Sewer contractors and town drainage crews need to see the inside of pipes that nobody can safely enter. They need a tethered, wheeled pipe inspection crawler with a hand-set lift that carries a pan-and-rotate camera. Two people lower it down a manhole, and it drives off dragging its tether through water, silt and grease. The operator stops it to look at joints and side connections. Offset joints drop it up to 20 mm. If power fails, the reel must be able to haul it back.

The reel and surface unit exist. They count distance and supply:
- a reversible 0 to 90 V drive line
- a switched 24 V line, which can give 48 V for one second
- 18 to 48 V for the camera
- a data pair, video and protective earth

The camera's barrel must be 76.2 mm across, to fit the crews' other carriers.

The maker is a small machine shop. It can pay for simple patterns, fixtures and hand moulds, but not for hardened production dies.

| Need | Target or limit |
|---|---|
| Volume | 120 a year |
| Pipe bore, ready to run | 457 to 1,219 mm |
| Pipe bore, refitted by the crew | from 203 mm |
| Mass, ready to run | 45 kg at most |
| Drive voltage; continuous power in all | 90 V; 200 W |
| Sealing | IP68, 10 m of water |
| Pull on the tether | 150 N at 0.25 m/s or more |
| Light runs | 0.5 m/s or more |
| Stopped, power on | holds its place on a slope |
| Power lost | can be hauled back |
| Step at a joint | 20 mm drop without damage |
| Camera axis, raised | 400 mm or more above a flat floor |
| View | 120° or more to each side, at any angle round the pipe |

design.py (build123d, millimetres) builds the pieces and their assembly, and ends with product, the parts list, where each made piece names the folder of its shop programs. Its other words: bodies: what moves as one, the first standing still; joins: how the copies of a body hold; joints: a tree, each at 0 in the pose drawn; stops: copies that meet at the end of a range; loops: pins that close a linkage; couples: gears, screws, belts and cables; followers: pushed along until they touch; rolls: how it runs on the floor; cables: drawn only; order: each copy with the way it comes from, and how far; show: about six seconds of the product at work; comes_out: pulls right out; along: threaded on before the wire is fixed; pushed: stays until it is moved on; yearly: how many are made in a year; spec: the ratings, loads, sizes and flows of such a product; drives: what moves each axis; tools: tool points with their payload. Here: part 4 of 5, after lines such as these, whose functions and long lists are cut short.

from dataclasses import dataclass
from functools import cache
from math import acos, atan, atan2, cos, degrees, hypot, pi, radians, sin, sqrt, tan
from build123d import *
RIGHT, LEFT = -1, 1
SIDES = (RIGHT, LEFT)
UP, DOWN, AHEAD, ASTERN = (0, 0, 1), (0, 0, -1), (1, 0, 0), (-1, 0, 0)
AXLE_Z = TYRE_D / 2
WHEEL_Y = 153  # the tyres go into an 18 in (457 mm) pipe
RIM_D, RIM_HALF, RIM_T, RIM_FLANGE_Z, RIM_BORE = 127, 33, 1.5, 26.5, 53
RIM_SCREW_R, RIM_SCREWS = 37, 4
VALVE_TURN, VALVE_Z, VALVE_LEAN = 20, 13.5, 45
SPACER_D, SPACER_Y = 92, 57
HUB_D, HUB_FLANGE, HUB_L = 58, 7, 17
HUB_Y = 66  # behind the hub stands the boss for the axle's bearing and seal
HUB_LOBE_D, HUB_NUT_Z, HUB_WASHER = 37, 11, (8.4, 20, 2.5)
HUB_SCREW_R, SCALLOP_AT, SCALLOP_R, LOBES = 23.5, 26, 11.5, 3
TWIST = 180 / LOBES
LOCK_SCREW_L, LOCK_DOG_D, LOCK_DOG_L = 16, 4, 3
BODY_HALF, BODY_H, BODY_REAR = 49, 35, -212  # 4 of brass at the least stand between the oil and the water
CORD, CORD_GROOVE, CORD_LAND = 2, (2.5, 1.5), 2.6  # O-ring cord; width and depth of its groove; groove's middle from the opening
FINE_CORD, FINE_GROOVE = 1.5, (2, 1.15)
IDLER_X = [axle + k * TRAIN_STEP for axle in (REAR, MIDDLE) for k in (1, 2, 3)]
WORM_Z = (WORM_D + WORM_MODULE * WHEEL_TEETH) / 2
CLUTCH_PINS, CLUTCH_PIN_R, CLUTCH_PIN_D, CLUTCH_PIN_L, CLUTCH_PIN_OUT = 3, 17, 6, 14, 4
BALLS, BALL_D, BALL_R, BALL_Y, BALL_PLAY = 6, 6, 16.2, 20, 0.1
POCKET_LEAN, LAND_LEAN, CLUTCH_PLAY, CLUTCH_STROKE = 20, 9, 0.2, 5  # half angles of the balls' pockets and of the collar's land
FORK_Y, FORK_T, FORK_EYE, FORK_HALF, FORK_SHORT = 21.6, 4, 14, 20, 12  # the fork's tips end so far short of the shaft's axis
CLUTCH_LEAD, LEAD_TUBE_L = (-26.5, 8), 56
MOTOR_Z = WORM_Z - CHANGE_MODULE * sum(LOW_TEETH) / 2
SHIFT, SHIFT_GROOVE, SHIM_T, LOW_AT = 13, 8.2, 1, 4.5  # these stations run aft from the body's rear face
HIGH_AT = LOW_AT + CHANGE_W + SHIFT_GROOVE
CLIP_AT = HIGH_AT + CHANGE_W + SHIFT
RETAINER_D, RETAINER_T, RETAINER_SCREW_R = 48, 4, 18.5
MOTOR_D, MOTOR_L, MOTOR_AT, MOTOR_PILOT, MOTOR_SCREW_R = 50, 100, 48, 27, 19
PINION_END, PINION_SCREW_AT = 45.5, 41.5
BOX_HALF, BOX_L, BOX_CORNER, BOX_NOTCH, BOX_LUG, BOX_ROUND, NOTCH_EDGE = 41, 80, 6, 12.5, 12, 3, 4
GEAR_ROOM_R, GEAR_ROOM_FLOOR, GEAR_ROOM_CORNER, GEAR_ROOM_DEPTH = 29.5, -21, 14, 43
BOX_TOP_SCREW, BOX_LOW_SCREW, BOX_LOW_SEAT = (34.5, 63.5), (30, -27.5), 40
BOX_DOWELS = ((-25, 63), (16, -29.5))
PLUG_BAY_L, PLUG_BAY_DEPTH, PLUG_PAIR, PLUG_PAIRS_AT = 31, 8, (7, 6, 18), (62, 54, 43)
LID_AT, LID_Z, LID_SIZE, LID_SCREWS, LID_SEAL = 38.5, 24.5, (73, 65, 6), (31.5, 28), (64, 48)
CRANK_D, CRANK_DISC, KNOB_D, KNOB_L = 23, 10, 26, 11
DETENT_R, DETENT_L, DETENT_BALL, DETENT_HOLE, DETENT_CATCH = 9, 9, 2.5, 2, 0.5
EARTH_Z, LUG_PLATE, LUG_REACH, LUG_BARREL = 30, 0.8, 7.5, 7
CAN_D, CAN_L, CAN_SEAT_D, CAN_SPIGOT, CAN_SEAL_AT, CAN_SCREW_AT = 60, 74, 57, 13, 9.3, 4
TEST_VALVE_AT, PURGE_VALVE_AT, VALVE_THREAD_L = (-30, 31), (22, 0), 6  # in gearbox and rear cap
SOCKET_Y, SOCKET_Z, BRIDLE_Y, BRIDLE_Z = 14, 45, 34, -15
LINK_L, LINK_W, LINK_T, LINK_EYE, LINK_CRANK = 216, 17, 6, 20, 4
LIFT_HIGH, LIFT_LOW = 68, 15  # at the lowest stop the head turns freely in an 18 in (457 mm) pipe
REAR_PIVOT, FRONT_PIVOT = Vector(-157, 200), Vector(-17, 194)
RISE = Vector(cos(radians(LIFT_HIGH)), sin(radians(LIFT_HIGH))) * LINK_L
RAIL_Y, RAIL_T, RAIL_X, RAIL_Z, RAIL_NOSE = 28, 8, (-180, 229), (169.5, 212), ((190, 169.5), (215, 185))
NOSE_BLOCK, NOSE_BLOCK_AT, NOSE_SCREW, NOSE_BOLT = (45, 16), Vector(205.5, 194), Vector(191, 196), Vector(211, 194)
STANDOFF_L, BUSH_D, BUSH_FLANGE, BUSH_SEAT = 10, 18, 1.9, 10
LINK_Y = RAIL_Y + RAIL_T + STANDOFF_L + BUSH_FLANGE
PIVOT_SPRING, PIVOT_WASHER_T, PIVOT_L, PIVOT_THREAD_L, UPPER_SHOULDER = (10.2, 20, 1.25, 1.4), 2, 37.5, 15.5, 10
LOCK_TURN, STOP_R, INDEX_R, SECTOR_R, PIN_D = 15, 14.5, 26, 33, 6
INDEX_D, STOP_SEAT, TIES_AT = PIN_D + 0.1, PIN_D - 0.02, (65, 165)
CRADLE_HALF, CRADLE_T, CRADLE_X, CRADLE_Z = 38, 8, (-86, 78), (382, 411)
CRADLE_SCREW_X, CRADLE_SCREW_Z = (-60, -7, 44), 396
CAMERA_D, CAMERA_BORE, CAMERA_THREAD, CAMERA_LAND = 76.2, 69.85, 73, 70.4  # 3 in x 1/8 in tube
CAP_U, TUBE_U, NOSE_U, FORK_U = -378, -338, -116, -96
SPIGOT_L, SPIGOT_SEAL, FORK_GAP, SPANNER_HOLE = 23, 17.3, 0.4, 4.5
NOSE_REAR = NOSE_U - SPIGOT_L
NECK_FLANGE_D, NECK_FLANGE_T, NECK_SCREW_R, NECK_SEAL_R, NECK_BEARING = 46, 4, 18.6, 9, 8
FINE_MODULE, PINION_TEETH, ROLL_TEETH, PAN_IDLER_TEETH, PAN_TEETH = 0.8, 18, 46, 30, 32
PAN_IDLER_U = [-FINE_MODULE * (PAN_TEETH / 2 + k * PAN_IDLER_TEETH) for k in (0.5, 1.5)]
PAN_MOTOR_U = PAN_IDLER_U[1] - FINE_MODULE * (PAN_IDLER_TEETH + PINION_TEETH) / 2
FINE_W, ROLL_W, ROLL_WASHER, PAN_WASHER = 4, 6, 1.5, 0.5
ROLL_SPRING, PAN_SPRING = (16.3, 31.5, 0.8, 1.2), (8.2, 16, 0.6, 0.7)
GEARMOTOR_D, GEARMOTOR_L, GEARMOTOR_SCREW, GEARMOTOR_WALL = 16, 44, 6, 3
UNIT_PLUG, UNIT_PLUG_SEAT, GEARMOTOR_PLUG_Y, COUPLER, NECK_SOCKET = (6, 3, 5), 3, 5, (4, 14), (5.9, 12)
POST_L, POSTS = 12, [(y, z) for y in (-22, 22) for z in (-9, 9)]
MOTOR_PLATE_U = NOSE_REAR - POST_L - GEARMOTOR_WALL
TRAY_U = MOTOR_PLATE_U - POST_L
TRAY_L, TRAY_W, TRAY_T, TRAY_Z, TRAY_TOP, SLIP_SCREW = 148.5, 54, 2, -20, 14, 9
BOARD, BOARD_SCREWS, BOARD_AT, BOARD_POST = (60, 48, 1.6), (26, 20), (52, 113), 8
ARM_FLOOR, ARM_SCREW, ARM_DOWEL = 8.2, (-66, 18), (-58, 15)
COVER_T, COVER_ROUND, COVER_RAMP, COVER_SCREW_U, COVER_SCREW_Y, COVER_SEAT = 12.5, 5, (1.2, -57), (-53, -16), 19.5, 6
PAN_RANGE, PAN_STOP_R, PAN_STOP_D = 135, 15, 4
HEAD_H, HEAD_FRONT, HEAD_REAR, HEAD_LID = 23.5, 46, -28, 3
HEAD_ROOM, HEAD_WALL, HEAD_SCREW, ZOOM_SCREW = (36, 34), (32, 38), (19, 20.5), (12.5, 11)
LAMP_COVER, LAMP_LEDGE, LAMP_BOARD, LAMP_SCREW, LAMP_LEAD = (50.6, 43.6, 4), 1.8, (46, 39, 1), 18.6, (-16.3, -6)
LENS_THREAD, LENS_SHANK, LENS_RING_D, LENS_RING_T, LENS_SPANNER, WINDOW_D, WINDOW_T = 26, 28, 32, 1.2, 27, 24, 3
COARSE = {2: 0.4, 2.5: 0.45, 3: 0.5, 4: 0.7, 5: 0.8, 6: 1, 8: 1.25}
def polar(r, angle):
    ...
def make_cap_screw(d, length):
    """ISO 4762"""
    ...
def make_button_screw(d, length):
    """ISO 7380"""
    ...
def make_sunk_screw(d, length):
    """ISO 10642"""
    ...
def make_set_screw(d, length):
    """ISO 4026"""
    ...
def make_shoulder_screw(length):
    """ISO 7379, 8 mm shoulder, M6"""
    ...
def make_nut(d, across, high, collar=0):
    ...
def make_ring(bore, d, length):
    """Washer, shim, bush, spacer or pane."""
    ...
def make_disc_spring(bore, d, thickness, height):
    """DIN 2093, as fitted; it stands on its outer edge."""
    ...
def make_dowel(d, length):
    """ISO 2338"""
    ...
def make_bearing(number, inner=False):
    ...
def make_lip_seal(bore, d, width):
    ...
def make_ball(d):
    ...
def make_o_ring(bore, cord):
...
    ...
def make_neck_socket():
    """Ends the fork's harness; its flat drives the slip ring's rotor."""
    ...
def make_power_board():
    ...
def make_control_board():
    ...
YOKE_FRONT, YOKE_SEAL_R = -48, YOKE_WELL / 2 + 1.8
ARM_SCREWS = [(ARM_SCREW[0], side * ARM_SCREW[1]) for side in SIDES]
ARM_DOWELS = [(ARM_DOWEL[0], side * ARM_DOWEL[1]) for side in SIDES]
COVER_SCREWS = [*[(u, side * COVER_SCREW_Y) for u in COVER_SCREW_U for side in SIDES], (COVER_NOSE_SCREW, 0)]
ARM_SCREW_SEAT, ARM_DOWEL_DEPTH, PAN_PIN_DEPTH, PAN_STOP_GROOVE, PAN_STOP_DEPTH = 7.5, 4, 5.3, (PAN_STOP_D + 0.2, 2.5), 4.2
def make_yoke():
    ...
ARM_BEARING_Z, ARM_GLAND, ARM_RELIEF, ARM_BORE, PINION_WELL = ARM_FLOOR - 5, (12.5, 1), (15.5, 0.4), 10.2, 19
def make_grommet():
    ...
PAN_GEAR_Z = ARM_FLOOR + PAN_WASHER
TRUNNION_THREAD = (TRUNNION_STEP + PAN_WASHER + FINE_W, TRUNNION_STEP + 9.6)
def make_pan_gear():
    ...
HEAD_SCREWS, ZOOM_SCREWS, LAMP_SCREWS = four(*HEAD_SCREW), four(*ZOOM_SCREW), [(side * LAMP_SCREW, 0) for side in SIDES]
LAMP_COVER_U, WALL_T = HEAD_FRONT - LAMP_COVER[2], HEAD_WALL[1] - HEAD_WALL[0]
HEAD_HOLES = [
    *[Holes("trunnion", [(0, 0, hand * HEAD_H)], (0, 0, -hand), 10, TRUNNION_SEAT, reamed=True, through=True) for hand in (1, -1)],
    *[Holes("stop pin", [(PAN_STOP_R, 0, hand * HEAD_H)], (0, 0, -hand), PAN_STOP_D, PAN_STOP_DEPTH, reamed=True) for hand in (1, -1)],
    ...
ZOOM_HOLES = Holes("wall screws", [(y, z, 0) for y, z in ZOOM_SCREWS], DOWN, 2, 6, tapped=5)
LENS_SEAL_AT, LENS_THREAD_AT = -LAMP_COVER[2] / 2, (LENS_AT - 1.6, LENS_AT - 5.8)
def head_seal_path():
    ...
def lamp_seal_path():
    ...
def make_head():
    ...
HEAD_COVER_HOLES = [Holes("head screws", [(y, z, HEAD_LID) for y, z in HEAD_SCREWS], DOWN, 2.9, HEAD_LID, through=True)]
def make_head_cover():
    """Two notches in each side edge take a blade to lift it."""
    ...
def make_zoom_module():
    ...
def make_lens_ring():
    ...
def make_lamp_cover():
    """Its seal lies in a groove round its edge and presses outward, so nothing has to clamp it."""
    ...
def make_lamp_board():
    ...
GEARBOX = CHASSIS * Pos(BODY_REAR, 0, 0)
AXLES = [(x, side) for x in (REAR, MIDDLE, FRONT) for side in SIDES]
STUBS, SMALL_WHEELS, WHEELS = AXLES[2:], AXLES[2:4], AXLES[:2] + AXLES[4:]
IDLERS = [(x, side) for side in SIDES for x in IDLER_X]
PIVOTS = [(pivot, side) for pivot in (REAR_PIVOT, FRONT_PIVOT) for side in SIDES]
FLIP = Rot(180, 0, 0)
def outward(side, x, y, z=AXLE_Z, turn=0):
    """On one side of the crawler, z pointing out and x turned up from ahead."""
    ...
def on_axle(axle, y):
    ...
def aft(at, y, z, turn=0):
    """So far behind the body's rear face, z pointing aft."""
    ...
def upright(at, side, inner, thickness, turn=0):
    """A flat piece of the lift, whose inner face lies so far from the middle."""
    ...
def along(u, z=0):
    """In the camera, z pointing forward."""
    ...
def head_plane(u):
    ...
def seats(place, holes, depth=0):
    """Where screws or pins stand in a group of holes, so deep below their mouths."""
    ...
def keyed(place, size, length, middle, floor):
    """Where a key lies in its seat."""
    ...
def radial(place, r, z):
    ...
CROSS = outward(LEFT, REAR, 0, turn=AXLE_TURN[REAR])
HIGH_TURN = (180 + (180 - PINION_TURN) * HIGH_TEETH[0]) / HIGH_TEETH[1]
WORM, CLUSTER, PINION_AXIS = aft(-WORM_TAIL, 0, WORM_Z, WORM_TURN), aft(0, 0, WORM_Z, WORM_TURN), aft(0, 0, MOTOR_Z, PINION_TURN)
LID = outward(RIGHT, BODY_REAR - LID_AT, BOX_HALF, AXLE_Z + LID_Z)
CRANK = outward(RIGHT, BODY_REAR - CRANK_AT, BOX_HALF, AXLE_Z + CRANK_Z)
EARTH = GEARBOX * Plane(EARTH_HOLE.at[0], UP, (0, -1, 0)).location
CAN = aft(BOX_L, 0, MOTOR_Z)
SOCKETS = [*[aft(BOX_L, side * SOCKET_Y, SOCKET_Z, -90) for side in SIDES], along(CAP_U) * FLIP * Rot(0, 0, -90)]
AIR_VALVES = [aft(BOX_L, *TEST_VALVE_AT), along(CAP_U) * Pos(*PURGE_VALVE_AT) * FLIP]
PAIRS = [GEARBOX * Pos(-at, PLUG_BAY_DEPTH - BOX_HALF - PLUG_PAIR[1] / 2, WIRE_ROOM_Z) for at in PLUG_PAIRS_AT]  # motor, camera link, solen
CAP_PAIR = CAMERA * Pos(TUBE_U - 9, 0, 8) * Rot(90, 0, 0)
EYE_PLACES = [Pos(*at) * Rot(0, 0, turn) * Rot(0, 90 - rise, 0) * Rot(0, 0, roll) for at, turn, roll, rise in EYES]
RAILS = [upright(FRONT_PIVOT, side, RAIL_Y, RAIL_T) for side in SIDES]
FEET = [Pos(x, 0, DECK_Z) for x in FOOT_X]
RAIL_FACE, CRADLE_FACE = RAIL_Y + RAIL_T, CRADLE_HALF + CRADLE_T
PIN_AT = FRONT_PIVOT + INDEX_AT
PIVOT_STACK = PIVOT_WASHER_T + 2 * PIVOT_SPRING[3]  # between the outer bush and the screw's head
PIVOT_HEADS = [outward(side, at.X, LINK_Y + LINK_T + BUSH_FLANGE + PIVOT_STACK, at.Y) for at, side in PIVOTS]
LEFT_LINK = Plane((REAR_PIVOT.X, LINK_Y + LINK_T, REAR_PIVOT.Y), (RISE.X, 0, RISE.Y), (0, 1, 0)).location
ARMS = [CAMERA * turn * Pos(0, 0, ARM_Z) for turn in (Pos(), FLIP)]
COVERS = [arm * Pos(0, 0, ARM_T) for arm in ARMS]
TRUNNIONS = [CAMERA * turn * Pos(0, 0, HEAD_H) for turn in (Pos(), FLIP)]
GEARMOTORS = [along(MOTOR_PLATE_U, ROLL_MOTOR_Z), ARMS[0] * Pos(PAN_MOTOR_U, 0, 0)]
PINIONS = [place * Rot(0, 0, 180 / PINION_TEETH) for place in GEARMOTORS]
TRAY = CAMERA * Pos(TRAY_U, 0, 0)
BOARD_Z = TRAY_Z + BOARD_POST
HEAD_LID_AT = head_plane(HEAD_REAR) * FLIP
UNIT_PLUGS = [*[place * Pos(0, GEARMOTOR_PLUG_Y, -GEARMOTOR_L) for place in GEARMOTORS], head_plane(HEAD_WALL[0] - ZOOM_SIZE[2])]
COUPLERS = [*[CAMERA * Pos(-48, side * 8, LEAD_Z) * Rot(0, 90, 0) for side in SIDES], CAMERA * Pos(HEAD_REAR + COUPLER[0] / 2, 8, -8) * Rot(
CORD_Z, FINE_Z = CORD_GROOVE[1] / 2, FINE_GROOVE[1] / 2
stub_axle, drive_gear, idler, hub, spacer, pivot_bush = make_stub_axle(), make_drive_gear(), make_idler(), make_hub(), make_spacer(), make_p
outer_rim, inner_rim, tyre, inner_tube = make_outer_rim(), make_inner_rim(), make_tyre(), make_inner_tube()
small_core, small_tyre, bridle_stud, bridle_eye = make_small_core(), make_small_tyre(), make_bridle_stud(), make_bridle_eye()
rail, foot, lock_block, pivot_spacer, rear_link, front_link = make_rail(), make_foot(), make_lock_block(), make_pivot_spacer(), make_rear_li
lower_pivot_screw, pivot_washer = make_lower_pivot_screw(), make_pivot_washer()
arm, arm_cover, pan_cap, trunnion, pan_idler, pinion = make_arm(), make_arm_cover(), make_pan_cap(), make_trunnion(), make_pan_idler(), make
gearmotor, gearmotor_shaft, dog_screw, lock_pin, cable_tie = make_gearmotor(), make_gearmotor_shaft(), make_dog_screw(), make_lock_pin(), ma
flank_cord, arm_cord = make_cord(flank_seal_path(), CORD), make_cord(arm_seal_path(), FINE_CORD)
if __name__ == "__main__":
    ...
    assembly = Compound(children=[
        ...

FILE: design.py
        CLUSTER * FLIP * make_bearing(7001, True),  # Rear worm bearing inner ring-1
        aft(0, 0, WORM_Z, 90) * make_retainer(),  # Bearing retainer-1
        *[aft(RETAINER_T, y, WORM_Z + z) * make_sunk_screw(3, 10) for y, z in RETAINER_SCREWS],  # Retainer screw
        aft(MOTOR_AT - LEAD_TUBE_L, *CLUTCH_LEAD) * make_ring(3, 4.9, LEAD_TUBE_L),  # Lead tube-1
        # two-speed gear and motor
        CLUSTER * make_ring(12, 17, SHIM_T),  # Shim-1
        keyed(CLUSTER, FEATHER, FEATHER_L, FEATHER_AT, FEATHER_FLOOR) * make_key(FEATHER, FEATHER_L),  # Feather key-1
        CLUSTER * make_low_gear(),  # Low gear-1
        aft(HIGH_AT, 0, WORM_Z, HIGH_TURN) * make_high_gear(),  # High gear-1
        CLUSTER * Pos(0, 0, CLIP_AT) * make_e_clip(),  # Cluster clip-1
        PINION_AXIS * make_pinion_shaft(),  # Pinion shaft-1
        PINION_AXIS * make_low_pinion(),  # Low pinion-1
        radial(PINION_AXIS, MOTOR_FLAT + 5, PINION_SCREW_AT) * make_set_screw(4, 5),  # Pinion set screw-1
        PINION_AXIS * FLIP * make_bearing(625),  # Pilot bearing-1
        PINION_AXIS * FLIP * make_bearing(625, True),  # Pilot bearing inner ring-1
        aft(MOTOR_AT, 0, MOTOR_Z) * make_motor(),  # Drive motor-1
        PINION_AXIS * Pos(0, 0, MOTOR_AT) * make_motor_shaft(),  # Drive motor shaft-1
        *[aft(GEAR_ROOM_DEPTH, y, MOTOR_Z + z) * FLIP * make_cap_screw(4, 12) for y, z in MOTOR_SCREWS],  # Motor screw
        # gearbox
        GEARBOX * make_gearbox(),  # Gearbox-1
        GEARBOX * BOX_FRONT.offset(-CORD_Z).location * make_cord(box_seal_path(), CORD),  # Gearbox seal-1
        *[aft(-6, y, z) * make_dowel(4, 12) for y, z in BOX_DOWELS],  # Gearbox dowel
        *[aft(BOX_LUG, y, z) * make_cap_screw(5, 20) for y, z in BOX_TOP_SCREWS],  # Flange screw
        *[aft(BOX_LOW_SEAT, y, z) * make_cap_screw(5, 50) for y, z in BOX_LOW_SCREWS],  # Gearbox screw
        CAN * make_motor_can(),  # Motor can-1
        CAN * Pos(0, 0, -CAN_SEAL_AT) * make_o_ring(54.5, 1.5),  # Can seal-1
        *[outward(side, BODY_REAR - BOX_L + CAN_SCREW_AT, CAN_GROOVE / 2 + 12, AXLE_Z + MOTOR_Z) * make_set_screw(4, 12) for side in SIDES],  # Can screw
        LID * make_side_cover(),  # Side cover-1
        GEARBOX * BOX_FLANK.offset(-CORD_Z).location * make_cord(lid_seal_path(), CORD),  # Side cover seal-1
        *[seat * make_sunk_screw(3, 12) for seat in seats(LID, SIDE_COVER_HOLES[0])],  # Side cover screw
        CRANK * make_shift_crank(),  # Shift crank-1
        CRANK * Pos(SHIFT / 2, 0, -CRANK_DISC) * make_shift_shoe(),  # Shift shoe-1
        CRANK * Pos(0, 0, CRANK_SEAL_AT) * make_o_ring(7.5, 1.5),  # Crank seal-1
        CRANK * Pos(0, 0, KNOB_AT) * make_shift_knob(),  # Shift knob-1
        radial(CRANK, CRANK_FLAT + 8, KNOB_AT + KNOB_SCREW_AT) * make_set_screw(4, 8),  # Knob screw-1
        CRANK * Pos(0, DETENT_R, KNOB_AT) * make_plunger(),  # Detent plunger-1
        CRANK * Pos(0, DETENT_R, LID_SIZE[2] + DETENT_BALL / 2 - DETENT_CATCH) * make_ball(DETENT_BALL),  # Detent ball-1
        EARTH * make_earth_lug(),  # Earth lug-1
        EARTH * Pos(0, 0, LUG_PLATE) * make_cap_screw(4, 8),  # Earth screw-1
        SOCKETS[0] * make_socket(12),  # Tether socket-1
        *[place * make_socket(6) for place in SOCKETS[1:]],  # Jumper socket
        *[place * make_plug() for place in SOCKETS[1:]],  # Jumper plug
        PAIRS[0] * make_plug_pair(),  # Motor plug-1
        *[place * make_plug_pair() for place in (PAIRS[1], CAP_PAIR)],  # Link plug
        PAIRS[2] * make_plug_pair(),  # Solenoid plug-1
        *[place * make_air_valve() for place in AIR_VALVES],  # Air valve
        *[aft(BOX_L, side * BRIDLE_Y, BRIDLE_Z) * bridle_stud for side in SIDES],  # Bridle stud
        *[place * bridle_eye for place in EYE_PLACES],  # Bridle eye
        # hubs and wheels
        *[on_axle(axle, HUB_Y) * hub for axle in AXLES],  # Hub
        *[on_axle(axle, HUB_Y + HUB_NUT_Z) * make_ring(*HUB_WASHER) for axle in AXLES],  # Axle washer
        *[on_axle(axle, HUB_Y + HUB_NUT_Z + HUB_WASHER[2]) * make_nut(8, 13, 6.8, 2.4) for axle in AXLES],  # Axle nut
        *[on_axle(axle, SPACER_Y) * spacer for axle in WHEELS],  # Wheel spacer
        *[radial(on_axle(axle, SPACER_Y), HUB_D / 2 - LOCK_DOG_L + LOCK_SCREW_L, LOCK_SCREW_Z) * dog_screw for axle in WHEELS],  # Wheel set screw
        *[on_axle(axle, WHEEL_Y) * outer_rim for axle in WHEELS],  # Outer rim
        *[on_axle(axle, WHEEL_Y) * FLIP * inner_rim for axle in WHEELS],  # Inner rim
        *[outward(side, x, WHEEL_Y, turn=-90) * tyre for x, side in WHEELS],  # Tyre
        *[on_axle(axle, WHEEL_Y) * Rot(0, 0, 180 - VALVE_TURN) * inner_tube for axle in WHEELS],  # Inner tube
        *[on_axle(axle, WHEEL_Y) * Pos(x, y, RIM_T) * make_button_screw(8, 16) for axle in WHEELS for x, y in RIM_BOLTS],  # Rim screw
        *[on_axle(axle, WHEEL_Y) * Pos(x, y, RIM_T) * make_button_screw(4, 8) for axle in WHEELS for x, y in RIM_TIES],  # Tie screw
        *[on_axle(axle, WHEEL_Y) * FLIP * Pos(x, y, RIM_T) * make_nut(4, 7, 3.2) for axle in WHEELS for x, y in RIM_TIES],  # Tie nut
        *[on_axle(axle, HUB_Y + HUB_FLANGE) * small_core for axle in SMALL_WHEELS],  # Small wheel core
        *[on_axle(axle, HUB_Y + HUB_FLANGE) * small_tyre for axle in SMALL_WHEELS],  # Small tyre
        *[seat * make_cap_screw(5, 10) for axle in SMALL_WHEELS for seat in seats(on_axle(axle, HUB_Y + HUB_FLANGE), SMALL_CORE_HOLES[0])],  # Small wheel screw
        # lift
        *[place * foot for place in FEET],  # Foot
        *[seat * make_cap_screw(4, 12) for place in FEET for seat in seats(place, FOOT_HOLES[0])],  # Foot screw
        *[place * rail for place in RAILS],  # Rail
        outward(RIGHT, NOSE_BLOCK_AT.X, 0, NOSE_BLOCK_AT.Y) * make_nose_block(),  # Nose block-1
        *[outward(side, at.X, RAIL_FACE, at.Y) * make_button_screw(5, 16) for side in SIDES for at in [*FOOT_SCREWS, NOSE_SCREW]],  # Rail screw
        *[outward(side, NOSE_BOLT.X, RAIL_FACE, NOSE_BOLT.Y) * make_ring(8.4, 17, 2) for side in SIDES],  # Nose washer
        *[outward(side, NOSE_BOLT.X, RAIL_FACE + 2, NOSE_BOLT.Y) * make_cap_screw(8, 20) for side in SIDES],  # Nose bolt
        *[upright(FRONT_PIVOT, side, RAIL_FACE, STANDOFF_L, LOCK_TURN) * lock_block for side in SIDES],  # Lock block
        *[upright(FRONT_PIVOT + STOP_AT, side, LINK_Y + LINK_T - 24, 24) * make_dowel(PIN_D, 24) for side in SIDES],  # Stop dowel
        *[upright(REAR_PIVOT, side, RAIL_FACE, STANDOFF_L) * pivot_spacer for side in SIDES],  # Pivot spacer
        *[upright(REAR_PIVOT, side, LINK_Y, LINK_T, LIFT_HIGH) * rear_link for side in SIDES],  # Rear link
        *[upright(FRONT_PIVOT, side, LINK_Y, LINK_T, LIFT_HIGH) * front_link for side in SIDES],  # Front link
        *[outward(side, at.X, y, at.Y) * turn * pivot_bush for pivot, side in PIVOTS for y, turn in ((LINK_Y, Pos()), (LINK_Y + LINK_T, FLIP)) for at in (pivot, pivot + RISE)],  # Pivot bush
        *[place * lower_pivot_screw for place in PIVOT_HEADS],  # Lower pivot screw
        *[place * Pos(0, 0, -PIVOT_STACK) * pivot_washer for place in PIVOT_HEADS],  # Pivot washer
        *[place * Pos(0, 0, -PIVOT_SPRING[3]) * turn * make_disc_spring(*PIVOT_SPRING) for place in PIVOT_HEADS for turn in (FLIP, Pos())],  # Pivot spring
        *[outward(side, at.X, RAIL_Y, at.Y) * FLIP * make_nut(8, 13, 4) for at, side in PIVOTS],  # Pivot nut
        *[outward(side, (at + RISE).X, CRADLE_FACE + UPPER_SHOULDER, (at + RISE).Y) * make_shoulder_screw(UPPER_SHOULDER) for at, side in PIVOTS],  # Upper pivot screw
        *[outward(side, PIN_AT.X, LINK_Y + LINK_T, PIN_AT.Y) * lock_pin for side in SIDES],  # Lock pin
        *[LEFT_LINK * Pos(at, 0, 0) * cable_tie for at in TIES_AT],  # Cable tie
        upright(CRADLE_AT, RIGHT, CRADLE_HALF, CRADLE_T) * make_right_cradle_plate(),  # Right cradle plate-1
        upright(CRADLE_AT, LEFT, CRADLE_HALF, CRADLE_T) * make_left_cradle_plate(),  # Left cradle plate-1
        SADDLE_AT * make_saddle(),  # Saddle-1
        *[outward(side, at.X, CRADLE_FACE, at.Y) * make_sunk_screw(5, 16) for side in SIDES for at in CRADLE_SCREWS[::2]],  # Cradle end screw
        *[outward(side, CRADLE_SCREWS[1].X, CRADLE_FACE, CRADLE_SCREW_Z) * make_cap_screw(5, 16) for side in SIDES],  # Cradle middle screw
        SADDLE_AT * make_band_clamp(),  # Band clamp-1
        # camera housing and what it holds
        along(TUBE_U) * make_camera_tube(),  # Camera tube-1
        along(TUBE_U) * make_rear_cap(),  # Rear cap-1
        *[seat * make_sunk_screw(3, 6) for holes in CAMERA_TUBE_HOLES for seat in seats(along(TUBE_U), holes)],  # Rear cap screw
        along(NOSE_U) * make_camera_nose(),  # Camera nose-1
        *[along(u) * make_o_ring(67, 2) for u in (TUBE_U + SPIGOT_SEAL, NOSE_U - SPIGOT_SEAL)],  # Tube seal
        along(NOSE_U + NOSE_L - NECK_SEAL[2]) * make_lip_seal(*NECK_SEAL),  # Neck seal-1
        *[along(u) * make_bearing(6805) for u in (NOSE_U + NOSE_SEAT, NOSE_REAR)],  # Neck bearing
        *[along(u) * make_bearing(6805, True) for u in (NOSE_U + NOSE_SEAT, NOSE_REAR)],  # Neck bearing inner ring
        along(FORK_U) * make_neck(),  # Neck-1
        *[seat * make_sunk_screw(3, 10) for seat in seats(along(FORK_U), NECK_HOLES[0])],  # Neck screw
        along(NECK_SHOULDER_U - ROLL_WASHER) * make_ring(16, 28, ROLL_WASHER),  # Roll friction washer-1
        along(ROLL_GEAR_U) * make_roll_gear(),  # Roll gear-1
        along(ROLL_GEAR_U) * FLIP * make_disc_spring(*ROLL_SPRING),  # Roll disc spring-1
        along(ROLL_GEAR_U - ROLL_SPRING[3]) * FLIP * make_nut(16, 24, 8),  # Neck nut-1
        along(MOTOR_PLATE_U) * make_motor_plate(),  # Motor plate-1
        *[along(u) * Pos(z, y, 0) * make_ring(3.2, 6, POST_L) for u in (NOSE_REAR - POST_L, TRAY_U) for y, z in POSTS],  # Chassis spacer
        *[along(TRAY_U - TRAY_T) * FLIP * Pos(z, y, 0) * make_cap_screw(3, 35) for y, z in POSTS],  # Chassis screw
        *[place * gearmotor for place in GEARMOTORS],  # Gearmotor
        *[place * gearmotor_shaft for place in PINIONS],  # Gearmotor shaft
        *[place * Pos(0, 0, PINION_AT) * pinion for place in PINIONS],  # Pinion
        *[seat * make_sunk_screw(2, 6) for place in GEARMOTORS for seat in seats(place, GEARMOTOR_HOLES, -GEARMOTOR_WALL)],  # Gearmotor screw
        *[place * make_unit_plug() for place in UNIT_PLUGS],  # Unit plug
        *[place * make_coupler() for place in COUPLERS],  # Lead coupler
        TRAY * make_tray(),  # Tray-1
        TRAY * Plane.YZ.offset(-TRAY_L).location * make_tray_steady(),  # Tray steady-1
        along(TRAY_U) * make_angle_sensor(),  # Roll sensor-1
        along(TRAY_U + 0.5) * make_ring(8, SENSOR_HUB, FINE_W),  # Roll sensor rotor-1
        along(TRAY_U - TRAY_T) * make_slip_ring(),  # Slip ring-1
        along(FORK_U + NECK_END) * make_slip_rotor(),  # Slip ring rotor-1
        along(FORK_U + NECK_END) * make_neck_socket(),  # Neck socket-1
        *[along(TRAY_U - TRAY_T - SLIP_FLANGE) * FLIP * Pos(0, side * SLIP_SCREW, 0) * make_cap_screw(2, 8) for side in SIDES],  # Slip ring screw
        *[TRAY * Pos(x, y, TRAY_Z) * make_ring(3, POST_D, BOARD_POST) for x, y in TRAY_POSTS],  # Board standoff

        TRAY * Pos(-BOARD_AT[0], 0, BOARD_Z) * make_control_board(),  # Control board-1
        TRAY * Pos(-BOARD_AT[1], 0, BOARD_Z) * make_power_board(),  # Power board-1
        *[TRAY * Pos(x, y, BOARD_Z + BOARD[2]) * make_button_screw(3, 6) for x, y in TRAY_POSTS],  # Board screw
        # fork
        CAMERA * make_yoke(),  # Yoke-1
        along(FORK_U + NECK_FLANGE_T + FINE_Z) * make_o_ring(2 * NECK_SEAL_R - FINE_CORD, FINE_CORD),  # Neck flange seal-1
        *[place * arm for place in ARMS],  # Fork arm
        ARMS[1] * Pos(PAN_MOTOR_U, 0, 0) * make_grommet(),  # Grommet-1
        *[place * Pos(PAN_MOTOR_U, 0, -FINE_Z) * make_o_ring(2 * YOKE_SEAL_R - FINE_CORD, FINE_CORD) for place in ARMS],  # Yoke seal
        *[place * Pos(u, y, -ARM_DOWEL_DEPTH) * make_dowel(3, 8) for place in ARMS for u, y in ARM_DOWELS],  # Arm dowel
        *[place * Pos(u, y, ARM_SCREW_SEAT) * make_cap_screw(4, 16) for place in ARMS for u, y in ARM_SCREWS],  # Arm screw
        *[place * Pos(0, 0, ARM_BEARING_Z) * make_bearing(6800) for place in ARMS],  # Pan bearing
        *[place * Pos(0, 0, ARM_BEARING_Z) * make_bearing(6800, True) for place in ARMS],  # Pan bearing inner ring
        *[place * Pos(0, 0, ARM_GLAND[1] + 0.9) * make_o_ring(9.8, 1.5) for place in ARMS],  # Trunnion seal
        *[place * Pos(u, 0, ARM_FLOOR - PAN_PIN_DEPTH) * make_dowel(4, 10) for place, count in zip(ARMS, (2, 1)) for u in PAN_IDLER_U[:count]],  # Pan idler pin
        *[ARMS[0] * Pos(u, 0, PAN_GEAR_Z) * Rot(0, 0, turn / PAN_IDLER_TEETH) * pan_idler for u, turn in zip(PAN_IDLER_U, (180, 0))],  # Pan idler
        *[place * Pos(0, 0, ARM_FLOOR) * make_ring(8, SENSOR_HUB, PAN_WASHER) for place in ARMS],  # Pan friction washer
        ARMS[0] * Pos(0, 0, PAN_GEAR_Z) * make_pan_gear(),  # Pan gear-1
        ARMS[1] * Pos(0, 0, PAN_GEAR_Z - 0.2) * make_angle_sensor(True),  # Pan sensor-1
        ARMS[1] * Pos(0, 0, PAN_GEAR_Z) * make_ring(8, SENSOR_HUB, FINE_W),  # Pan sensor rotor-1
        ARMS[0] * Pos(0, 0, PAN_GEAR_Z + FINE_W) * make_disc_spring(*PAN_SPRING),  # Pan disc spring-1
        ARMS[1] * Pos(0, 0, PAN_GEAR_Z + FINE_W) * make_ring(8, SENSOR_HUB, PAN_WASHER),  # Sensor shim-1
        *[place * Pos(0, 0, PAN_GEAR_Z + FINE_W + under) * make_nut(8, 13, 4) for place, under in zip(ARMS, (PAN_SPRING[3], PAN_WASHER))],  # Trunnion nut
        *[place * arm_cover for place in COVERS],  # Arm cover
        *[place * Pos(0, 0, -FINE_Z) * arm_cord for place in COVERS],  # Arm seal
        *[place * Pos(u, y, COVER_SEAT) * make_cap_screw(3, 12) for place in COVERS for u, y in COVER_SCREWS],  # Arm cover screw
        *[place * Pos(0, 0, COVER_T) * pan_cap for place in COVERS],  # Pan cap
        # head
        CAMERA * make_head(),  # Head-1
        *[place * trunnion for place in TRUNNIONS],  # Trunnion
        *[place * Pos(PAN_STOP_R, 0, -PAN_STOP_DEPTH) * make_dowel(PAN_STOP_D, 8) for place in TRUNNIONS],  # Pan stop pin
        HEAD_LID_AT * make_head_cover(),  # Head cover-1
        head_plane(HEAD_REAR + FINE_Z) * make_cord(head_seal_path(), FINE_CORD),  # Head seal-1
        *[seat * make_cap_screw(2.5, 8) for seat in seats(HEAD_LID_AT, HEAD_COVER_HOLES[0])],  # Head cover screw
        head_plane(HEAD_WALL[0]) * make_zoom_module(),  # Zoom module-1
        *[head_plane(HEAD_WALL[1]) * Pos(y, z, 0) * make_sunk_screw(2, 10) for y, z in ZOOM_SCREWS],  # Zoom module screw
        head_plane(HEAD_WALL[1]) * make_lamp_board(),  # Lamp board-1
        *[head_plane(HEAD_WALL[1] + LAMP_BOARD[2]) * Pos(y, z, 0) * make_cap_screw(2, 4) for y, z in LAMP_SCREWS],  # Lamp board screw
        head_plane(LAMP_COVER_U) * make_lamp_cover(),  # Lamp cover-1
        head_plane(HEAD_FRONT + LENS_SEAL_AT) * make_cord(lamp_seal_path(), FINE_CORD),  # Lamp seal-1
        head_plane(HEAD_FRONT) * make_lens_ring(),  # Lens ring-1
        head_plane(HEAD_FRONT + LENS_SEAL_AT) * make_o_ring(26.3, 1),  # Lens ring seal-1
        head_plane(HEAD_FRONT - WINDOW_T) * make_ring(0, WINDOW_D, WINDOW_T),  # Window-1
    ])


# ================================================================ the product
def made(name, material, finish, **more):
    return {name: {"folder": name.lower().replace(" ", "_"), "material": material, "finish": finish, **more}}


def bought(name, what, finish="stainless steel", **more):
    return {name: {"bought": what, "finish": finish, **more}}


def rubber(name, what):
    return bought(name, what, "black rubber", material="rubber NBR")


def bearing(name, what):
    return {**bought(name, what), **bought(f"{name} inner ring", what)}


def plug(name, what, grams):
    return bought(name, what, "black plastic", material="PA6", grams=grams)


def thread(d, pitch, start, end, male=True):
    return {"male": male, "d": d, "pitch": pitch, "from": [0, 0, start], "to": [0, 0, end]}


def tapped(holes):
    return [{"male": False, "d": holes.d, "pitch": holes.pitch or COARSE[holes.d], "from": list(at), "to": list(Vector(at) + Vector(holes.way) * holes.tapped)} for at in holes.at]


def some(name, k, each=1):
    """The k-th set of copies of a piece, counted from 0."""
    return [f"{name}-{k * each + n + 1}" for n in range(each)]


def every(name, count):
    return some(name, 0, count)


def one(k, *names):
    return [f"{name}-{k + 1}" for name in names]


def rings(name, k=0):
    return one(k, name, f"{name} inner ring")


def put(copies, way=None, travel=30):
    copies = [copies] if isinstance(copies, str) else copies
    return {"put": copies, "from": list(way), "travel": travel} if way else {"put": copies}


def stretched(copy):
    return {"put": [copy], "in_place": "opened"}


def group(name, *steps):
    return {"group": name, "steps": list(steps)}


def out(side):
    return (0, side, 0)


def point(place, x=0, y=0, z=0):
    return list((place * Pos(x, y, z)).position)


def way(place, x=0, y=0, z=1):
    return list(Vector(point(place, x, y, z)) - place.position)


def hinge(name, on, place, moves=None, **more):
    return {"name": name, "type": "hinge", "on": on, "moves": moves or name, "at": point(place), "axis": way(place), **more}


def mesh(follows, drive, ratio, *between):
    return {"follows": follows, "drive": drive, "ratio": ratio, "between": list(between)}


def cable(d, finish, *through):
    return {"d": d, "finish": finish, "through": [list(p) for p in through]}


def route(body, place, *points):
    """Points of a cable, each with its direction, in the frame of place."""
    return [(body, point(place, *p[:3]), way(place, *p[3:])) for p in points]


BRASS, ALU, SHEET_ALU, STAINLESS, PLATE, HARD, ALLOY, BRONZE = "brass C360", "aluminium 6061-T6", "aluminium 5052-H32", "stainless steel 303", "stainless steel 304", "stainless steel 420", "alloy steel 42CrMo4", "phosphor bronze"
CASE = "case-hardening steel 16MnCr5"
GOLD, GREY, YELLOW, STEEL = "#e89c1e anodised aluminium", "#9fa3ab paint", "#f0d23c paint", "stainless steel"
MOTOR = "PM DC motor 90 V 140 W 3000 rpm, 50 x 100"
PULL_SOLENOID = "tubular pull solenoid 24 V 10 W, 28 x 38, 5 stroke, flat pole that holds 90 N, with a 5 N return spring inside"
GEARMOTOR = "DC motor 12 V 3 W with planetary gearhead 455:1, 16 x 44"
PLUNGER = "spring ball plunger M4 x 9, acetal ball 2.5, 8 to 14 N, 0.8 travel"
ROLL_SENSOR, PAN_SENSOR = "hollow-shaft angle sensor 5 V, 8 bore, flange", "hollow-shaft angle sensor 5 V, 8 bore, tab"
SLIP_RING = "capsule slip ring 12 x 2 A, 12.5 x 20, with a keyed plug on its rotor"
SPIGOT_THREAD = (CAMERA_THREAD, 2.5, THREAD_L)  # diameter, from, to

FORE, BACK, ABOVE, BELOW = way(CAMERA, 1, 0, 0), way(CAMERA, -1, 0, 0), way(CAMERA), way(CAMERA, 0, 0, -1)
ARM_WAYS = (ABOVE, BELOW)
SIDE_NAME = {RIGHT: "right", LEFT: "left"}
AXLE_BODY = ["rear axle", "rear axle", "middle right axle", "middle left axle", "front right axle", "front left axle"]
IDLER_BODY = [f"{SIDE_NAME[side]} idler {IDLER_X.index(x) + 1}" for x, side in IDLERS]
LINK_BODY = ["rear right link", "rear left link", "front right link", "front left link"]
LINK_COPY = every("Rear link", 2) + every("Front link", 2)
PLATE_COPY = ["Right side plate-1", "Left side plate-1"]
CRADLE_COPY = ["Right cradle plate-1", "Left cradle plate-1"]


def axle_copies(k):
    """All that turns with the k-th hub."""
    copies = one(k, "Hub", "Axle washer", "Axle nut")
    copies += one(k, "Drive gear") if k < 2 else one(k - 2, "Stub axle")
    if AXLES[k] in SMALL_WHEELS:
        return copies + one(k - 2, "Small wheel core", "Small tyre") + some("Small wheel screw", k - 2, LOBES)
    w = WHEELS.index(AXLES[k])
    copies += one(w, "Wheel spacer", "Wheel set screw", "Outer rim", "Inner rim", "Tyre", "Inner tube")
    return copies + [copy for name in ("Rim screw", "Tie screw", "Tie nut") for copy in some(name, w, RIM_SCREWS)]


def gear_train(s):
    """Joint and gear of each wheel in one flank, from the rear to the front."""
    idlers = [(IDLER_BODY[6 * s + k], f"Idler-{6 * s + k + 1}") for k in range(6)]
    return [("rear axle", f"Drive gear-{s + 1}"), *idlers[:3], (AXLE_BODY[2 + s], f"Stub axle-{s + 1}"), *idlers[3:], (AXLE_BODY[4 + s], f"Stub axle-{s + 3}")]


def drive_steps():
    key_way, balls = way(CROSS, 1, 0, 0), {ball: Vector(way(CROSS, *polar(1, turn), 0)) for ball, turn in zip(every("Clutch ball", BALLS), BALL_TURNS)}
    neutral = {"Clutch collar-1": [0, CLUTCH_STROKE, 0], **{ball: list(outside * (BALL_LIFT + 0.05)) for ball, outside in balls.items()}}
    return [
        put("Body-1"),
        put(rings("Pilot bearing"), ASTERN),
        # each bearing is pressed on by its inner ring, with the shaft's other end on the anvil
        group("worm", put("Worm shaft-1"), put("Worm seal-1", ASTERN, 60), put(rings("Rear worm bearing"), ASTERN, 60), put(rings("Front worm bearing"), AHEAD)),
        # a sleeve pushes the rear outer ring, and the seal ahead of it, until it stops on the body's rear face
        put("@worm", ASTERN, 110), put("Bearing retainer-1", ASTERN, 50), put(every("Retainer screw", 3), ASTERN),
        # the balls are set in grease from inside the cage, and the dog goes in with the collar in neutral
        group(
            "clutch", put("Worm wheel-1"), put(every("Clutch pin", CLUTCH_PINS), out(LEFT)), put("Clutch cage-1", out(LEFT)), put("Clutch collar-1", out(LEFT)),
            *[{"put": [ball], "path": [list(-outside * BALL_R), [0, 30, 0]]} for ball, outside in balls.items()], {**put("Clutch dog-1", out(LEFT)), "aside": neutral},
        ),
        put("@clutch", DOWN, 70),
        group("cross shaft", put("Cross shaft-1"), put(["Clutch key-1", "Gear key-2"], key_way, 10)),
        put("@cross shaft", out(LEFT), 130),
        {"put": ["Gear key-1"], "path": [list(Vector(key_way) * 3.1), [0, -50, 0]]},
        put(one(0, "Clutch solenoid", "Clutch solenoid plunger"), out(RIGHT), 80), put(every("Solenoid screw", 2), out(LEFT), 50),
        {"put": ["Clutch fork-1"], "path": [[-FORK_SHORT / 2, 0, 0], [0, 70, 0]]}, put("Fork screw-1", out(LEFT), 50),
        put("Sump seal-1", DOWN), put("Sump cover-1", DOWN), put(every("Sump screw", len(SUMP_SCREWS)), DOWN), put("Oil plug washer-1", DOWN), put("Oil plug-1", DOWN),
    ]


def flank_steps(s):
    way_out, name = out(SIDES[s]), SIDE_NAME[SIDES[s]]
    on_axles = lambda piece: [f"{piece}-{k + 1}" for k in (s, s + 2, s + 4)]
    return [
        put(one(s, "Drive gear"), way_out, 50),
        put(one(s, "Stub bearing") + one(s + 2, "Stub bearing"), way_out),
        put(some("Idler pin", s, 6), way_out),
        put(one(s, "Stub axle") + one(s + 2, "Stub axle"), way_out),
        *[step for k in range(6 * s, 6 * s + 6) for step in (group(IDLER_BODY[k], put(one(k, "Idler")), put(one(k, "Idler bearing"), way_out, 10)), put(f"@{IDLER_BODY[k]}", way_out))],
        put(one(s, "Flank seal") + on_axles("Thrust washer"), way_out, 50),
        group(f"{name} plate", put(PLATE_COPY[s]), put(on_axles("Axle bearing"), out(-SIDES[s]))),
        put(f"@{name} plate", way_out, 50),
        put(some("Plate screw", s, len(PLATE_SCREWS)) + one(s, "Corner screw"), way_out),
        *[put(copy, way_out) for copy in on_axles("Axle seal")],
    ]


def gearbox_steps():
    key_way = way(CLUSTER, 1, 0, 0)
    return [
        put("Shim-1", ASTERN, 50), put("Feather key-1", key_way, 50),
        group("cluster", put("Low gear-1"), put("High gear-1", ASTERN)),
        put("@cluster", ASTERN, 50), put("Cluster clip-1", -Vector(key_way), 50), put(every("Gearbox dowel", 2), ASTERN), put("Lead tube-1", ASTERN, 60),
        group("pinions", put("Pinion shaft-1"), put("Low pinion-1", AHEAD)),
        group("motor", put(one(0, "Drive motor", "Drive motor shaft")), put("@pinions", AHEAD), put("Pinion set screw-1", way(PINION_AXIS, 1, 0, 0))),
        group("can", put("Motor can-1"), stretched("Can seal-1")),
        group(
            "gearbox", put("Gearbox-1"), put("@motor", ASTERN, 100), put(every("Motor screw", 4), AHEAD, 60), put("@can", ASTERN, 100),
            *[put(one(s, "Can screw"), out(side)) for s, side in enumerate(SIDES)], put(one(0, "Tether socket", "Jumper socket", "Air valve"), ASTERN), put("Gearbox seal-1", AHEAD),
            put("Earth lug-1", out(RIGHT), 80), put("Earth screw-1", out(RIGHT), 80),
        ),
        put("@gearbox", ASTERN, 60), put(every("Flange screw", 2), ASTERN, 100), put(every("Gearbox screw", 2), ASTERN, 100),
        put(one(0, "Motor plug", "Link plug", "Solenoid plug"), out(RIGHT)),
        group("crank", put("Shift crank-1"), put("Shift shoe-1", out(LEFT)), stretched("Crank seal-1")),
        group("side cover", put("Side cover-1"), put("@crank", out(LEFT)), put("Shift knob-1", out(RIGHT)), put("Knob screw-1", AHEAD), put(one(0, "Detent plunger", "Detent ball"), out(RIGHT))),
        put("Side cover seal-1", out(RIGHT)), put("@side cover", out(RIGHT), 40), put(every("Side cover screw", 6), out(RIGHT)),
        put(every("Bridle stud", 2), ASTERN, 60),
    ]


def hub_steps(k):
    way_out = out(AXLES[k][1])
    steps = [put(copy, way_out) for copy in one(k, "Hub", "Axle washer", "Axle nut")]
    if AXLES[k] in SMALL_WHEELS:
        wheel = f"small wheel {k - 1}"
        steps += [group(wheel, put(one(k - 2, "Small wheel core")), {"put": one(k - 2, "Small tyre"), "in_place": "poured"}), put(f"@{wheel}", way_out), put(some("Small wheel screw", k - 2, LOBES), way_out)]
    return steps


def wheel_steps(w):
    side, hub = WHEELS[w][1], on_axle(WHEELS[w], SPACER_Y)
    return [
        group(
            f"wheel {w + 1}", put(one(w, "Outer rim")), put(one(w, "Tyre"), out(-side), 90), {"put": one(w, "Inner tube"), "in_place": "threaded"}, put(one(w, "Inner rim"), out(-side), 60),
            put(some("Tie screw", w, RIM_SCREWS), out(side), 60), put(some("Tie nut", w, RIM_SCREWS), out(-side), 60), put(one(w, "Wheel spacer"), out(-side), 60), put(some("Rim screw", w, RIM_SCREWS), out(side), 70),
        ),
        {**put(f"@wheel {w + 1}", out(side), 40), "turn": {"at": point(hub), "axis": way(hub), "angle": TWIST}},
        put(one(w, "Wheel set screw"), way(hub, 1, 0, 0), 40),
    ]


def lift_steps():
    base = [put("Foot-1"), put("Rail-1", out(RIGHT)), put("Foot-2", out(LEFT)), put("Nose block-1", out(LEFT)), put("Rail-2", out(LEFT))]
    links = []
    for s, side in enumerate(SIDES):
        base += [put(some("Rail screw", s, 5), out(side)), put(one(s, "Nose washer"), out(side)), put(one(s, "Nose bolt"), out(side)), put(one(s, "Stop dowel"), out(side)), put(one(s, "Lock block"), out(side))]
    for k, (_, side) in enumerate(PIVOTS):
        links += [group(LINK_BODY[k], put(LINK_COPY[k]), put(some("Pivot bush", 2 * k, 2), out(-side), 10), put(some("Pivot bush", 2 * k + 1, 2), out(side), 10))]
        stack = some("Pivot spring", k, 2)[::-1] + one(k, "Pivot washer")
        links += [group(f"pivot {k + 1}", put(one(k, "Lower pivot screw")), *[put(copy, out(-side), 40) for copy in stack])]
        links += [put(one(k, "Pivot spacer"), out(side))] * (k < 2) + [put(f"@{LINK_BODY[k]}", out(side)), put(f"@pivot {k + 1}", out(side), 40), put(one(k, "Pivot nut"), out(-side), 15)]
    cradle = [step for s, side in enumerate(SIDES) for step in (put(CRADLE_COPY[s], out(side)), put(some("Cradle end screw", s, 2) + one(s, "Cradle middle screw"), out(side)))]
    return [
        group("lift base", *base, *links, *[put(one(s, "Lock pin"), out(side), 40) for s, side in enumerate(SIDES)]), put("@lift base", UP, 50), put(every("Foot screw", 4), UP, 60),
        group("cradle", put("Saddle-1"), *cradle), put("@cradle", UP, 50),
        *[put([f"Upper pivot screw-{k + 1}" for k in (s, s + 2)], out(side)) for s, side in enumerate(SIDES)],
    ]


def camera_steps():
    fork = [put("Yoke-1"), put("Neck flange seal-1", BACK), put("Neck-1", BACK), put(every("Neck screw", 4), BACK, 90), put("Neck socket-1", BACK)]
    for k, outside in enumerate(ARM_WAYS):
        fork += [put(some("Arm dowel", k, 2) + one(k, "Yoke seal"), outside)]
    fork += [put("@upper arm", ABOVE, 60), put(some("Arm screw", 0, 2), ABOVE), put("Unit plug-2", BELOW), put("@head", BELOW, 60), put("@lower arm", BELOW, 60), put(some("Arm screw", 1, 2), BELOW)]
    fork += [put("Pan friction washer-1", ABOVE), put("Pan gear-1", ABOVE), put("Pan idler-1", ABOVE), put("Pan idler-2", ABOVE), put("Pan friction washer-2", BELOW), put(one(0, "Pan sensor", "Pan sensor rotor"), BELOW)]
    fork += [put("Pan disc spring-1", ABOVE), put("Sensor shim-1", BELOW), put(every("Lead coupler", 2), BELOW)]
    for k, outside in enumerate(ARM_WAYS):
        fork += [put(copy, outside) for copy in one(k, "Trunnion nut", "Arm seal", "Arm cover", "Pan cap")] + [put(some("Arm cover screw", k, len(COVER_SCREWS)), outside)]
    return [
        group("lens", put("Lens ring-1"), put("Window-1", FORE), stretched("Lens ring seal-1")),
        group("lamp cover", put("Lamp cover-1"), stretched("Lamp seal-1")),
        group(
            "head", put("Head-1"), *[put(one(k, "Trunnion", "Pan stop pin"), outside) for k, outside in enumerate(ARM_WAYS)],
            put("Zoom module-1", BACK, 80), put(every("Zoom module screw", 4), FORE), put("Lamp board-1", FORE), put(every("Lamp board screw", 2), FORE),
            put("@lamp cover", FORE), put("@lens", FORE), put(one(2, "Unit plug", "Lead coupler"), BACK), put("Head seal-1", BACK), put("Head cover-1", BACK), put(every("Head cover screw", 4), BACK),
        ),
        group(
            "upper arm", put("Fork arm-1"), put("Trunnion seal-1", ABOVE), put(rings("Pan bearing"), ABOVE), put(every("Pan idler pin", 2), ABOVE),
            put(one(1, "Gearmotor", "Gearmotor shaft"), BELOW), put(some("Gearmotor screw", 1, 2), ABOVE), put("Pinion-2", ABOVE),
        ),
        group("lower arm", put("Fork arm-2"), put("Trunnion seal-2", BELOW), put(rings("Pan bearing", 1), BELOW), put("Pan idler pin-3", BELOW), put("Grommet-1", BELOW)),
        group("fork", *fork),
        group("roll drive", put("Motor plate-1"), put(one(0, "Gearmotor", "Gearmotor shaft"), BACK), put(some("Gearmotor screw", 0, 2), FORE), put("Pinion-1", FORE), put("Unit plug-1", BACK)),
        group("tray", put("Tray-1"), put(every("Board standoff", 8), BELOW), put(one(0, "Roll sensor", "Roll sensor rotor"), FORE), put(one(0, "Slip ring", "Slip ring rotor"), BACK, 160), put(every("Slip ring screw", 2), BACK, 160)),
        group("rear cap", put("Rear cap-1"), stretched("Tube seal-1"), put(one(1, "Jumper socket", "Air valve"), BACK)),
        group(
            "camera", put("Camera nose-1"), stretched("Tube seal-2"), put(rings("Neck bearing"), FORE), put(rings("Neck bearing", 1), BACK), put("Neck seal-1", FORE), put("@fork", FORE, 80),
            *[put(copy, BACK, 40) for copy in one(0, "Roll friction washer", "Roll gear", "Roll disc spring", "Neck nut")],
            put(some("Chassis spacer", 0, 4), BACK), put("@roll drive", BACK, 40), put(some("Chassis spacer", 1, 4), BACK, 60), put("@tray", BACK, 60), put(every("Chassis screw", 4), BACK, 190),
            {"put": ["Control board-1"], "path": [way(CAMERA, 0, 0, 12), way(CAMERA, 0, 70, 0)]}, put("Power board-1", ABOVE, 60), put(every("Board screw", 8), ABOVE, 60), put("Tray steady-1", BACK), put("Camera tube-1", BACK, 230),
            put("Link plug-2", BACK), put("@rear cap", BACK, 40), put("Rear cap screw-1", ABOVE), put("Rear cap screw-2", BELOW),
        ),
        put("@camera", ABOVE, 60), {"put": ["Band clamp-1"], "in_place": "opened"}, put("Jumper plug-1", ASTERN), put("Jumper plug-2", BACK), {"put": every("Cable tie", 2), "in_place": "tied"},
    ]


PIN_JOINTS, PIN_PULL = [f"{SIDE_NAME[side]} lock pin" for side in SIDES], PIN_GRIP + 3
BOARD_TOP, PAIR_END, PLUG_END, HARNESS_U = BOARD_Z + BOARD[2], PLUG_PAIR[2] / 2, UNIT_PLUG_SEAT - UNIT_PLUG[2], FORK_U + NECK_END + NECK_SOCKET[1]
CONTROL, POWER = [TRAY * Pos(-at, 0, BOARD_TOP) for at in BOARD_AT]

product = {
    "name": "Sewer inspection crawler with camera lift",
    "yearly": 120,
    "pieces": {
        **made("Body", "brass CC754S", GREY),
        **made("Right side plate", PLATE, STEEL),
        **made("Left side plate", PLATE, STEEL),
        **made("Sump cover", PLATE, STEEL),
        **made("Cross shaft", HARD, STEEL),
        **made("Drive gear", ALLOY, "steel"),
        **made("Stub axle", HARD, STEEL),
        **made("Idler", ALLOY, "steel"),
        **made("Clutch dog", CASE, "steel"),
        **made("Clutch cage", CASE, "steel"),
        **made("Clutch collar", CASE, "steel"),
        **made("Clutch fork", BRONZE, "bronze"),
        **made("Worm shaft", ALLOY, "steel"),
        **made("Bearing retainer", PLATE, STEEL),
        **made("Low gear", ALLOY, "steel"),
        **made("High gear", ALLOY, "steel"),
        **made("Pinion shaft", ALLOY, "steel"),
        **made("Low pinion", ALLOY, "steel"),
        **made("Gearbox", BRASS, GREY),
        **made("Motor can", STAINLESS, STEEL),
        **made("Side cover", PLATE, STEEL),
        **made("Shift crank", BRONZE, "bronze"),
        **made("Shift shoe", BRONZE, "bronze"),
        **made("Shift knob", STAINLESS, STEEL),
        **made("Hub", STAINLESS, STEEL),
        **made("Wheel spacer", ALU, "aluminium"),
        **made("Outer rim", "steel DC01", YELLOW),
        **made("Inner rim", "steel DC01", YELLOW),
        **made("Small wheel core", ALU, "aluminium"),
        **made("Small tyre", "rubber NBR", "black rubber"),
        **made("Foot", ALU, "aluminium"),
        **made("Rail", ALU, "aluminium", threads=tapped(RAIL_HOLES[0])),
        **made("Nose block", ALU, "aluminium"),
        **made("Lock block", PLATE, STEEL),
        **made("Pivot spacer", STAINLESS, STEEL),
        **made("Rear link", PLATE, STEEL),
        **made("Front link", PLATE, STEEL),
        **made("Pivot bush", BRONZE, "bronze"),
        **made("Lower pivot screw", STAINLESS, STEEL, threads=[thread(8, 1, PIVOT_THREAD_L - PIVOT_L, -PIVOT_L)]),
        **made("Pivot washer", PLATE, STEEL),
        **made("Right cradle plate", ALU, "aluminium"),
        **made("Left cradle plate", ALU, "aluminium"),
        **made("Saddle", ALU, "aluminium"),
        **made("Camera tube", ALU, GOLD, threads=[thread(CAMERA_THREAD, 1, TUBE_L, TUBE_L - THREAD_L, False)]),
        **made("Rear cap", STAINLESS, STEEL),
        **made("Camera nose", ALU, GOLD, threads=[thread(CAMERA_THREAD, 1, -SPIGOT_THREAD[1], -SPIGOT_THREAD[2])]),
        **made("Neck", STAINLESS, STEEL, threads=[thread(16, 1, *NECK_THREAD)]),
        **made("Roll gear", BRASS, "brass"),
        **made("Motor plate", SHEET_ALU, "aluminium"),
        **made("Pinion", STAINLESS, STEEL),
        **made("Tray", SHEET_ALU, "aluminium"),
        **made("Tray steady", "acetal (POM)", "white plastic"),
        **made("Control board", "FR4", "green plastic"),
        **made("Power board", "FR4", "green plastic"),
        **made("Yoke", ALU, GOLD),
        **made("Fork arm", ALU, GOLD),
        **made("Pan idler", BRASS, "brass"),
        **made("Pan gear", STAINLESS, STEEL),
        **made("Arm cover", ALU, GOLD),
        **made("Pan cap", STAINLESS, STEEL),
        **made("Head", ALU, GOLD, threads=[t for holes in HEAD_HOLES if holes.d == LENS_THREAD for t in tapped(holes)]),
        **made("Trunnion", STAINLESS, STEEL, threads=[thread(8, 0.75, *TRUNNION_THREAD)]),
        **made("Head cover", ALU, GOLD),
        **made("Lamp board", "FR4", "white plastic"),
        **made("Lamp cover", "acrylic", "clear"),
        **made("Lens ring", STAINLESS, STEEL, threads=[thread(LENS_THREAD, 1, *LENS_THREAD_AT)]),
        **bought("Drive motor", MOTOR, "black paint", grams=1030, threads=tapped(MOTOR_HOLES)),
        **bought("Drive motor shaft", MOTOR, grams=13),
        **bought("Worm wheel", "throated worm wheel CuSn12Ni, module 1.5, 34 teeth, for a single-start worm of 18", "bronze", material=BRONZE),
        **bought("Clutch solenoid", PULL_SOLENOID, "zinc steel", grams=130, threads=tapped(SOLENOID_HOLES)),
        **bought("Clutch solenoid plunger", PULL_SOLENOID, "steel", grams=42, threads=tapped(PLUNGER_HOLES)),
        **bought("Gearmotor", GEARMOTOR, grams=45, threads=tapped(GEARMOTOR_HOLES)),
        **bought("Gearmotor shaft", GEARMOTOR, grams=1),
        **bought("Roll sensor", ROLL_SENSOR, "black plastic", grams=3, threads=tapped(SENSOR_HOLES)),
        **bought("Roll sensor rotor", ROLL_SENSOR, "brass", grams=2),
        **bought("Pan sensor", PAN_SENSOR, "black plastic", grams=3),
        **bought("Pan sensor rotor", PAN_SENSOR, "brass", grams=2),
        **bought("Slip ring", SLIP_RING, "black plastic", grams=8),
        **bought("Slip ring rotor", SLIP_RING, "black plastic", grams=2),
        **bought("Zoom module", "10x zoom block camera 12 V 2 W, 470 lines", "black plastic", grams=60, threads=tapped(ZOOM_HOLES)),
        **bought("Window", "sapphire glass window 24 x 3", "clear", material="glass", grams=5),
        **bought("Tether socket", "sealed bulkhead connector M16x1.5, A key, 12 x 5 A, IP68", grams=25, threads=[thread(16, 1.5, 0, -SOCKET_THREAD_L)]),
        **bought("Jumper socket", "sealed bulkhead connector M16x1.5, B key, 6 x 5 A, IP68", grams=25, threads=[thread(16, 1.5, 0, -SOCKET_THREAD_L), thread(14, 1, SOCKET_NUT + 1, 12)]),
        **bought("Jumper plug", "sealed angle plug with coupling nut M14x1, B key, 6 x 5 A, IP68", "black plastic", grams=12, threads=[thread(14, 1, SOCKET_NUT + 1, 12, False)]),
        **plug("Motor plug", "keyed in-line plug and socket, 2 x 5 A, 250 V", 2), **plug("Link plug", "keyed in-line plug and socket, 6 x 3 A", 2), **plug("Solenoid plug", "keyed in-line plug and socket, 3 x 3 A", 2),
        **plug("Unit plug", "keyed crimp plug, 4 x 1 A", 0.1), **plug("Lead coupler", "miniature keyed in-line plug and socket, 6 x 1 A", 0.4), **plug("Neck socket", "miniature keyed round socket, 12 x 2 A", 0.6),
        **bought("Air valve", "tank valve M8x1 with face seal and sealing cap", grams=8, threads=[thread(8, 1, 0, -VALVE_THREAD_L)]),
        **bought("Oil plug", "screw plug DIN 908 M10x1", grams=7, threads=[thread(10, 1, 0, -8)]),
        **bought("Oil plug washer", "sealing ring DIN 7603 A 10 x 13.5 x 1", "copper", material="copper"),
        **bought("Axle washer", "hardened washer 8.4 x 20 x 2.5, 300 HV"),
        **bought("Wheel set screw", "dog-point set screw ISO 4028 M6x16 with a nylon locking patch", grams=2.4, threads=[thread(6, 1, 0, LOCK_DOG_L - LOCK_SCREW_L)]),
        **bought("Bridle stud", "swaged stud terminal M8 for sheathed wire rope", grams=23, threads=[thread(8, 1.25, 0, -STUD_THREAD_L)]),
        **bought("Bridle eye", "wire-rope eye with swaged sleeve", grams=14),
        **bought("Tyre", "knobby tyre 4.10/3.50-4", "black rubber", material="rubber NR", grams=1100),
        **bought("Inner tube", "inner tube 4.10/3.50-4 with angled valve", "black rubber", material="rubber", grams=130),
        **bought("Band clamp", "worm-drive band clamp 12.7 x 80-100", grams=35, flexible=True),
        **bought("Lock pin", "ball-lock pin 6 x 26", grams=20),
        **bought("Upper pivot screw", "shoulder screw ISO 7379 8 x 10, M6", "blackened steel", grams=12, threads=[thread(6, 1, -UPPER_SHOULDER, -UPPER_SHOULDER - 11)]),
        **bought("Pivot spring", "disc spring DIN 2093 20 x 10.2 x 1.25, 1.75 free, stainless"),
        **bought("Idler bearing", "drawn cup needle bearing HK0808", "steel", grams=3),
        **bought("Axle bearing", "drawn cup needle bearing HK2012", "steel", grams=14),
        **bought("Stub bearing", "wrapped steel-backed PTFE-bronze bush 12 x 14 x 6", "bronze", material=BRONZE),
        **bought("Thrust washer", "bronze thrust washer 20 x 32 x 1", "bronze", material=BRONZE),
        **bought("Clutch ball", "BALL 6", "steel"),
        **bought("Idler pin", "hardened dowel pin 8 h6 x 18, 60 HRC", "steel"),
        **bought("Clutch pin", "hardened dowel pin ISO 8734 6 x 14", "steel"),
        **bought("Nose washer", "bronze washer 8.4 x 17 x 2", "bronze", material=BRONZE),
        **bought("Roll friction washer", "bronze thrust washer 16 x 28 x 1.5", "bronze", material=BRONZE),
        **bought("Pan friction washer", "bronze thrust washer 8 x 12 x 0.5", "bronze", material=BRONZE),
        **bought("Roll disc spring", "disc spring DIN 2093 C 31.5 x 16.3 x 0.8", "steel"),
        **bought("Pan disc spring", "disc spring DIN 2093 B 16 x 8.2 x 0.6", "steel"),
        **bought("Sensor shim", "shim ring 8 x 12 x 0.5", "steel"),
        **bought("Detent plunger", PLUNGER, grams=0.6, threads=[thread(4, 0.7, 0, DETENT_L)]),
        **bought("Detent ball", PLUNGER, "white plastic", material="acetal (POM)"),
        **bought("Earth lug", "crimp flag terminal M4, 1 mm2", "brass", material="copper"),
        **bought("Lead tube", "nylon tube 5 x 3", "white plastic", material="PA6"),
        **bought("Cable tie", "cable tie 3.6 x 140", "grey plastic", material="PA6", flexible=True),
        **bought("Shim", "shim ring DIN 988 12 x 17 x 1", "steel"),
        **bought("Chassis spacer", "spacer 3.2 x 6 x 12", "aluminium", material=ALU),
        **bought("Clutch key", "parallel key DIN 6885 A 6 x 6 x 18", "steel"),
        **bought("Gear key", "parallel key DIN 6885 A 5 x 5 x 12", "steel"),
        **bought("Feather key", "parallel key DIN 6885 A 4 x 4 x 28", "steel"),
        **bearing("Front worm bearing", "angular contact ball bearing 7000 B, 10 x 26 x 8"), **bearing("Rear worm bearing", "sealed angular contact ball bearing 7001 B 2RS, 12 x 28 x 8"),
        **bearing("Pilot bearing", "BEARING 625"), **bearing("Neck bearing", "BEARING 6805"), **bearing("Pan bearing", "BEARING 6800"),

        **rubber("Axle seal", "twin-lip pressure shaft seal 20 x 30 x 6, one lip to the oil and one to the water, 3 bar"), **rubber("Worm seal", "shaft seal DIN 3760 A 16 x 28 x 7"),
        **rubber("Neck seal", "double-lip pressure shaft seal 28 x 40 x 7, 5 bar"), **rubber("Grommet", "grommet for a 6 hole in 3 plate, 4.2 bore"),
        **rubber("Flank seal", "O-ring 255 x 2"), **rubber("Sump seal", "O-ring 84 x 2"), **rubber("Gearbox seal", "O-ring 83 x 2"), **rubber("Side cover seal", "O-ring 65 x 2"),
        **rubber("Arm seal", "O-ring 71 x 1.5"), **rubber("Head seal", "O-ring 43 x 1.5"), **rubber("Lamp seal", "O-ring 52 x 1.5"),
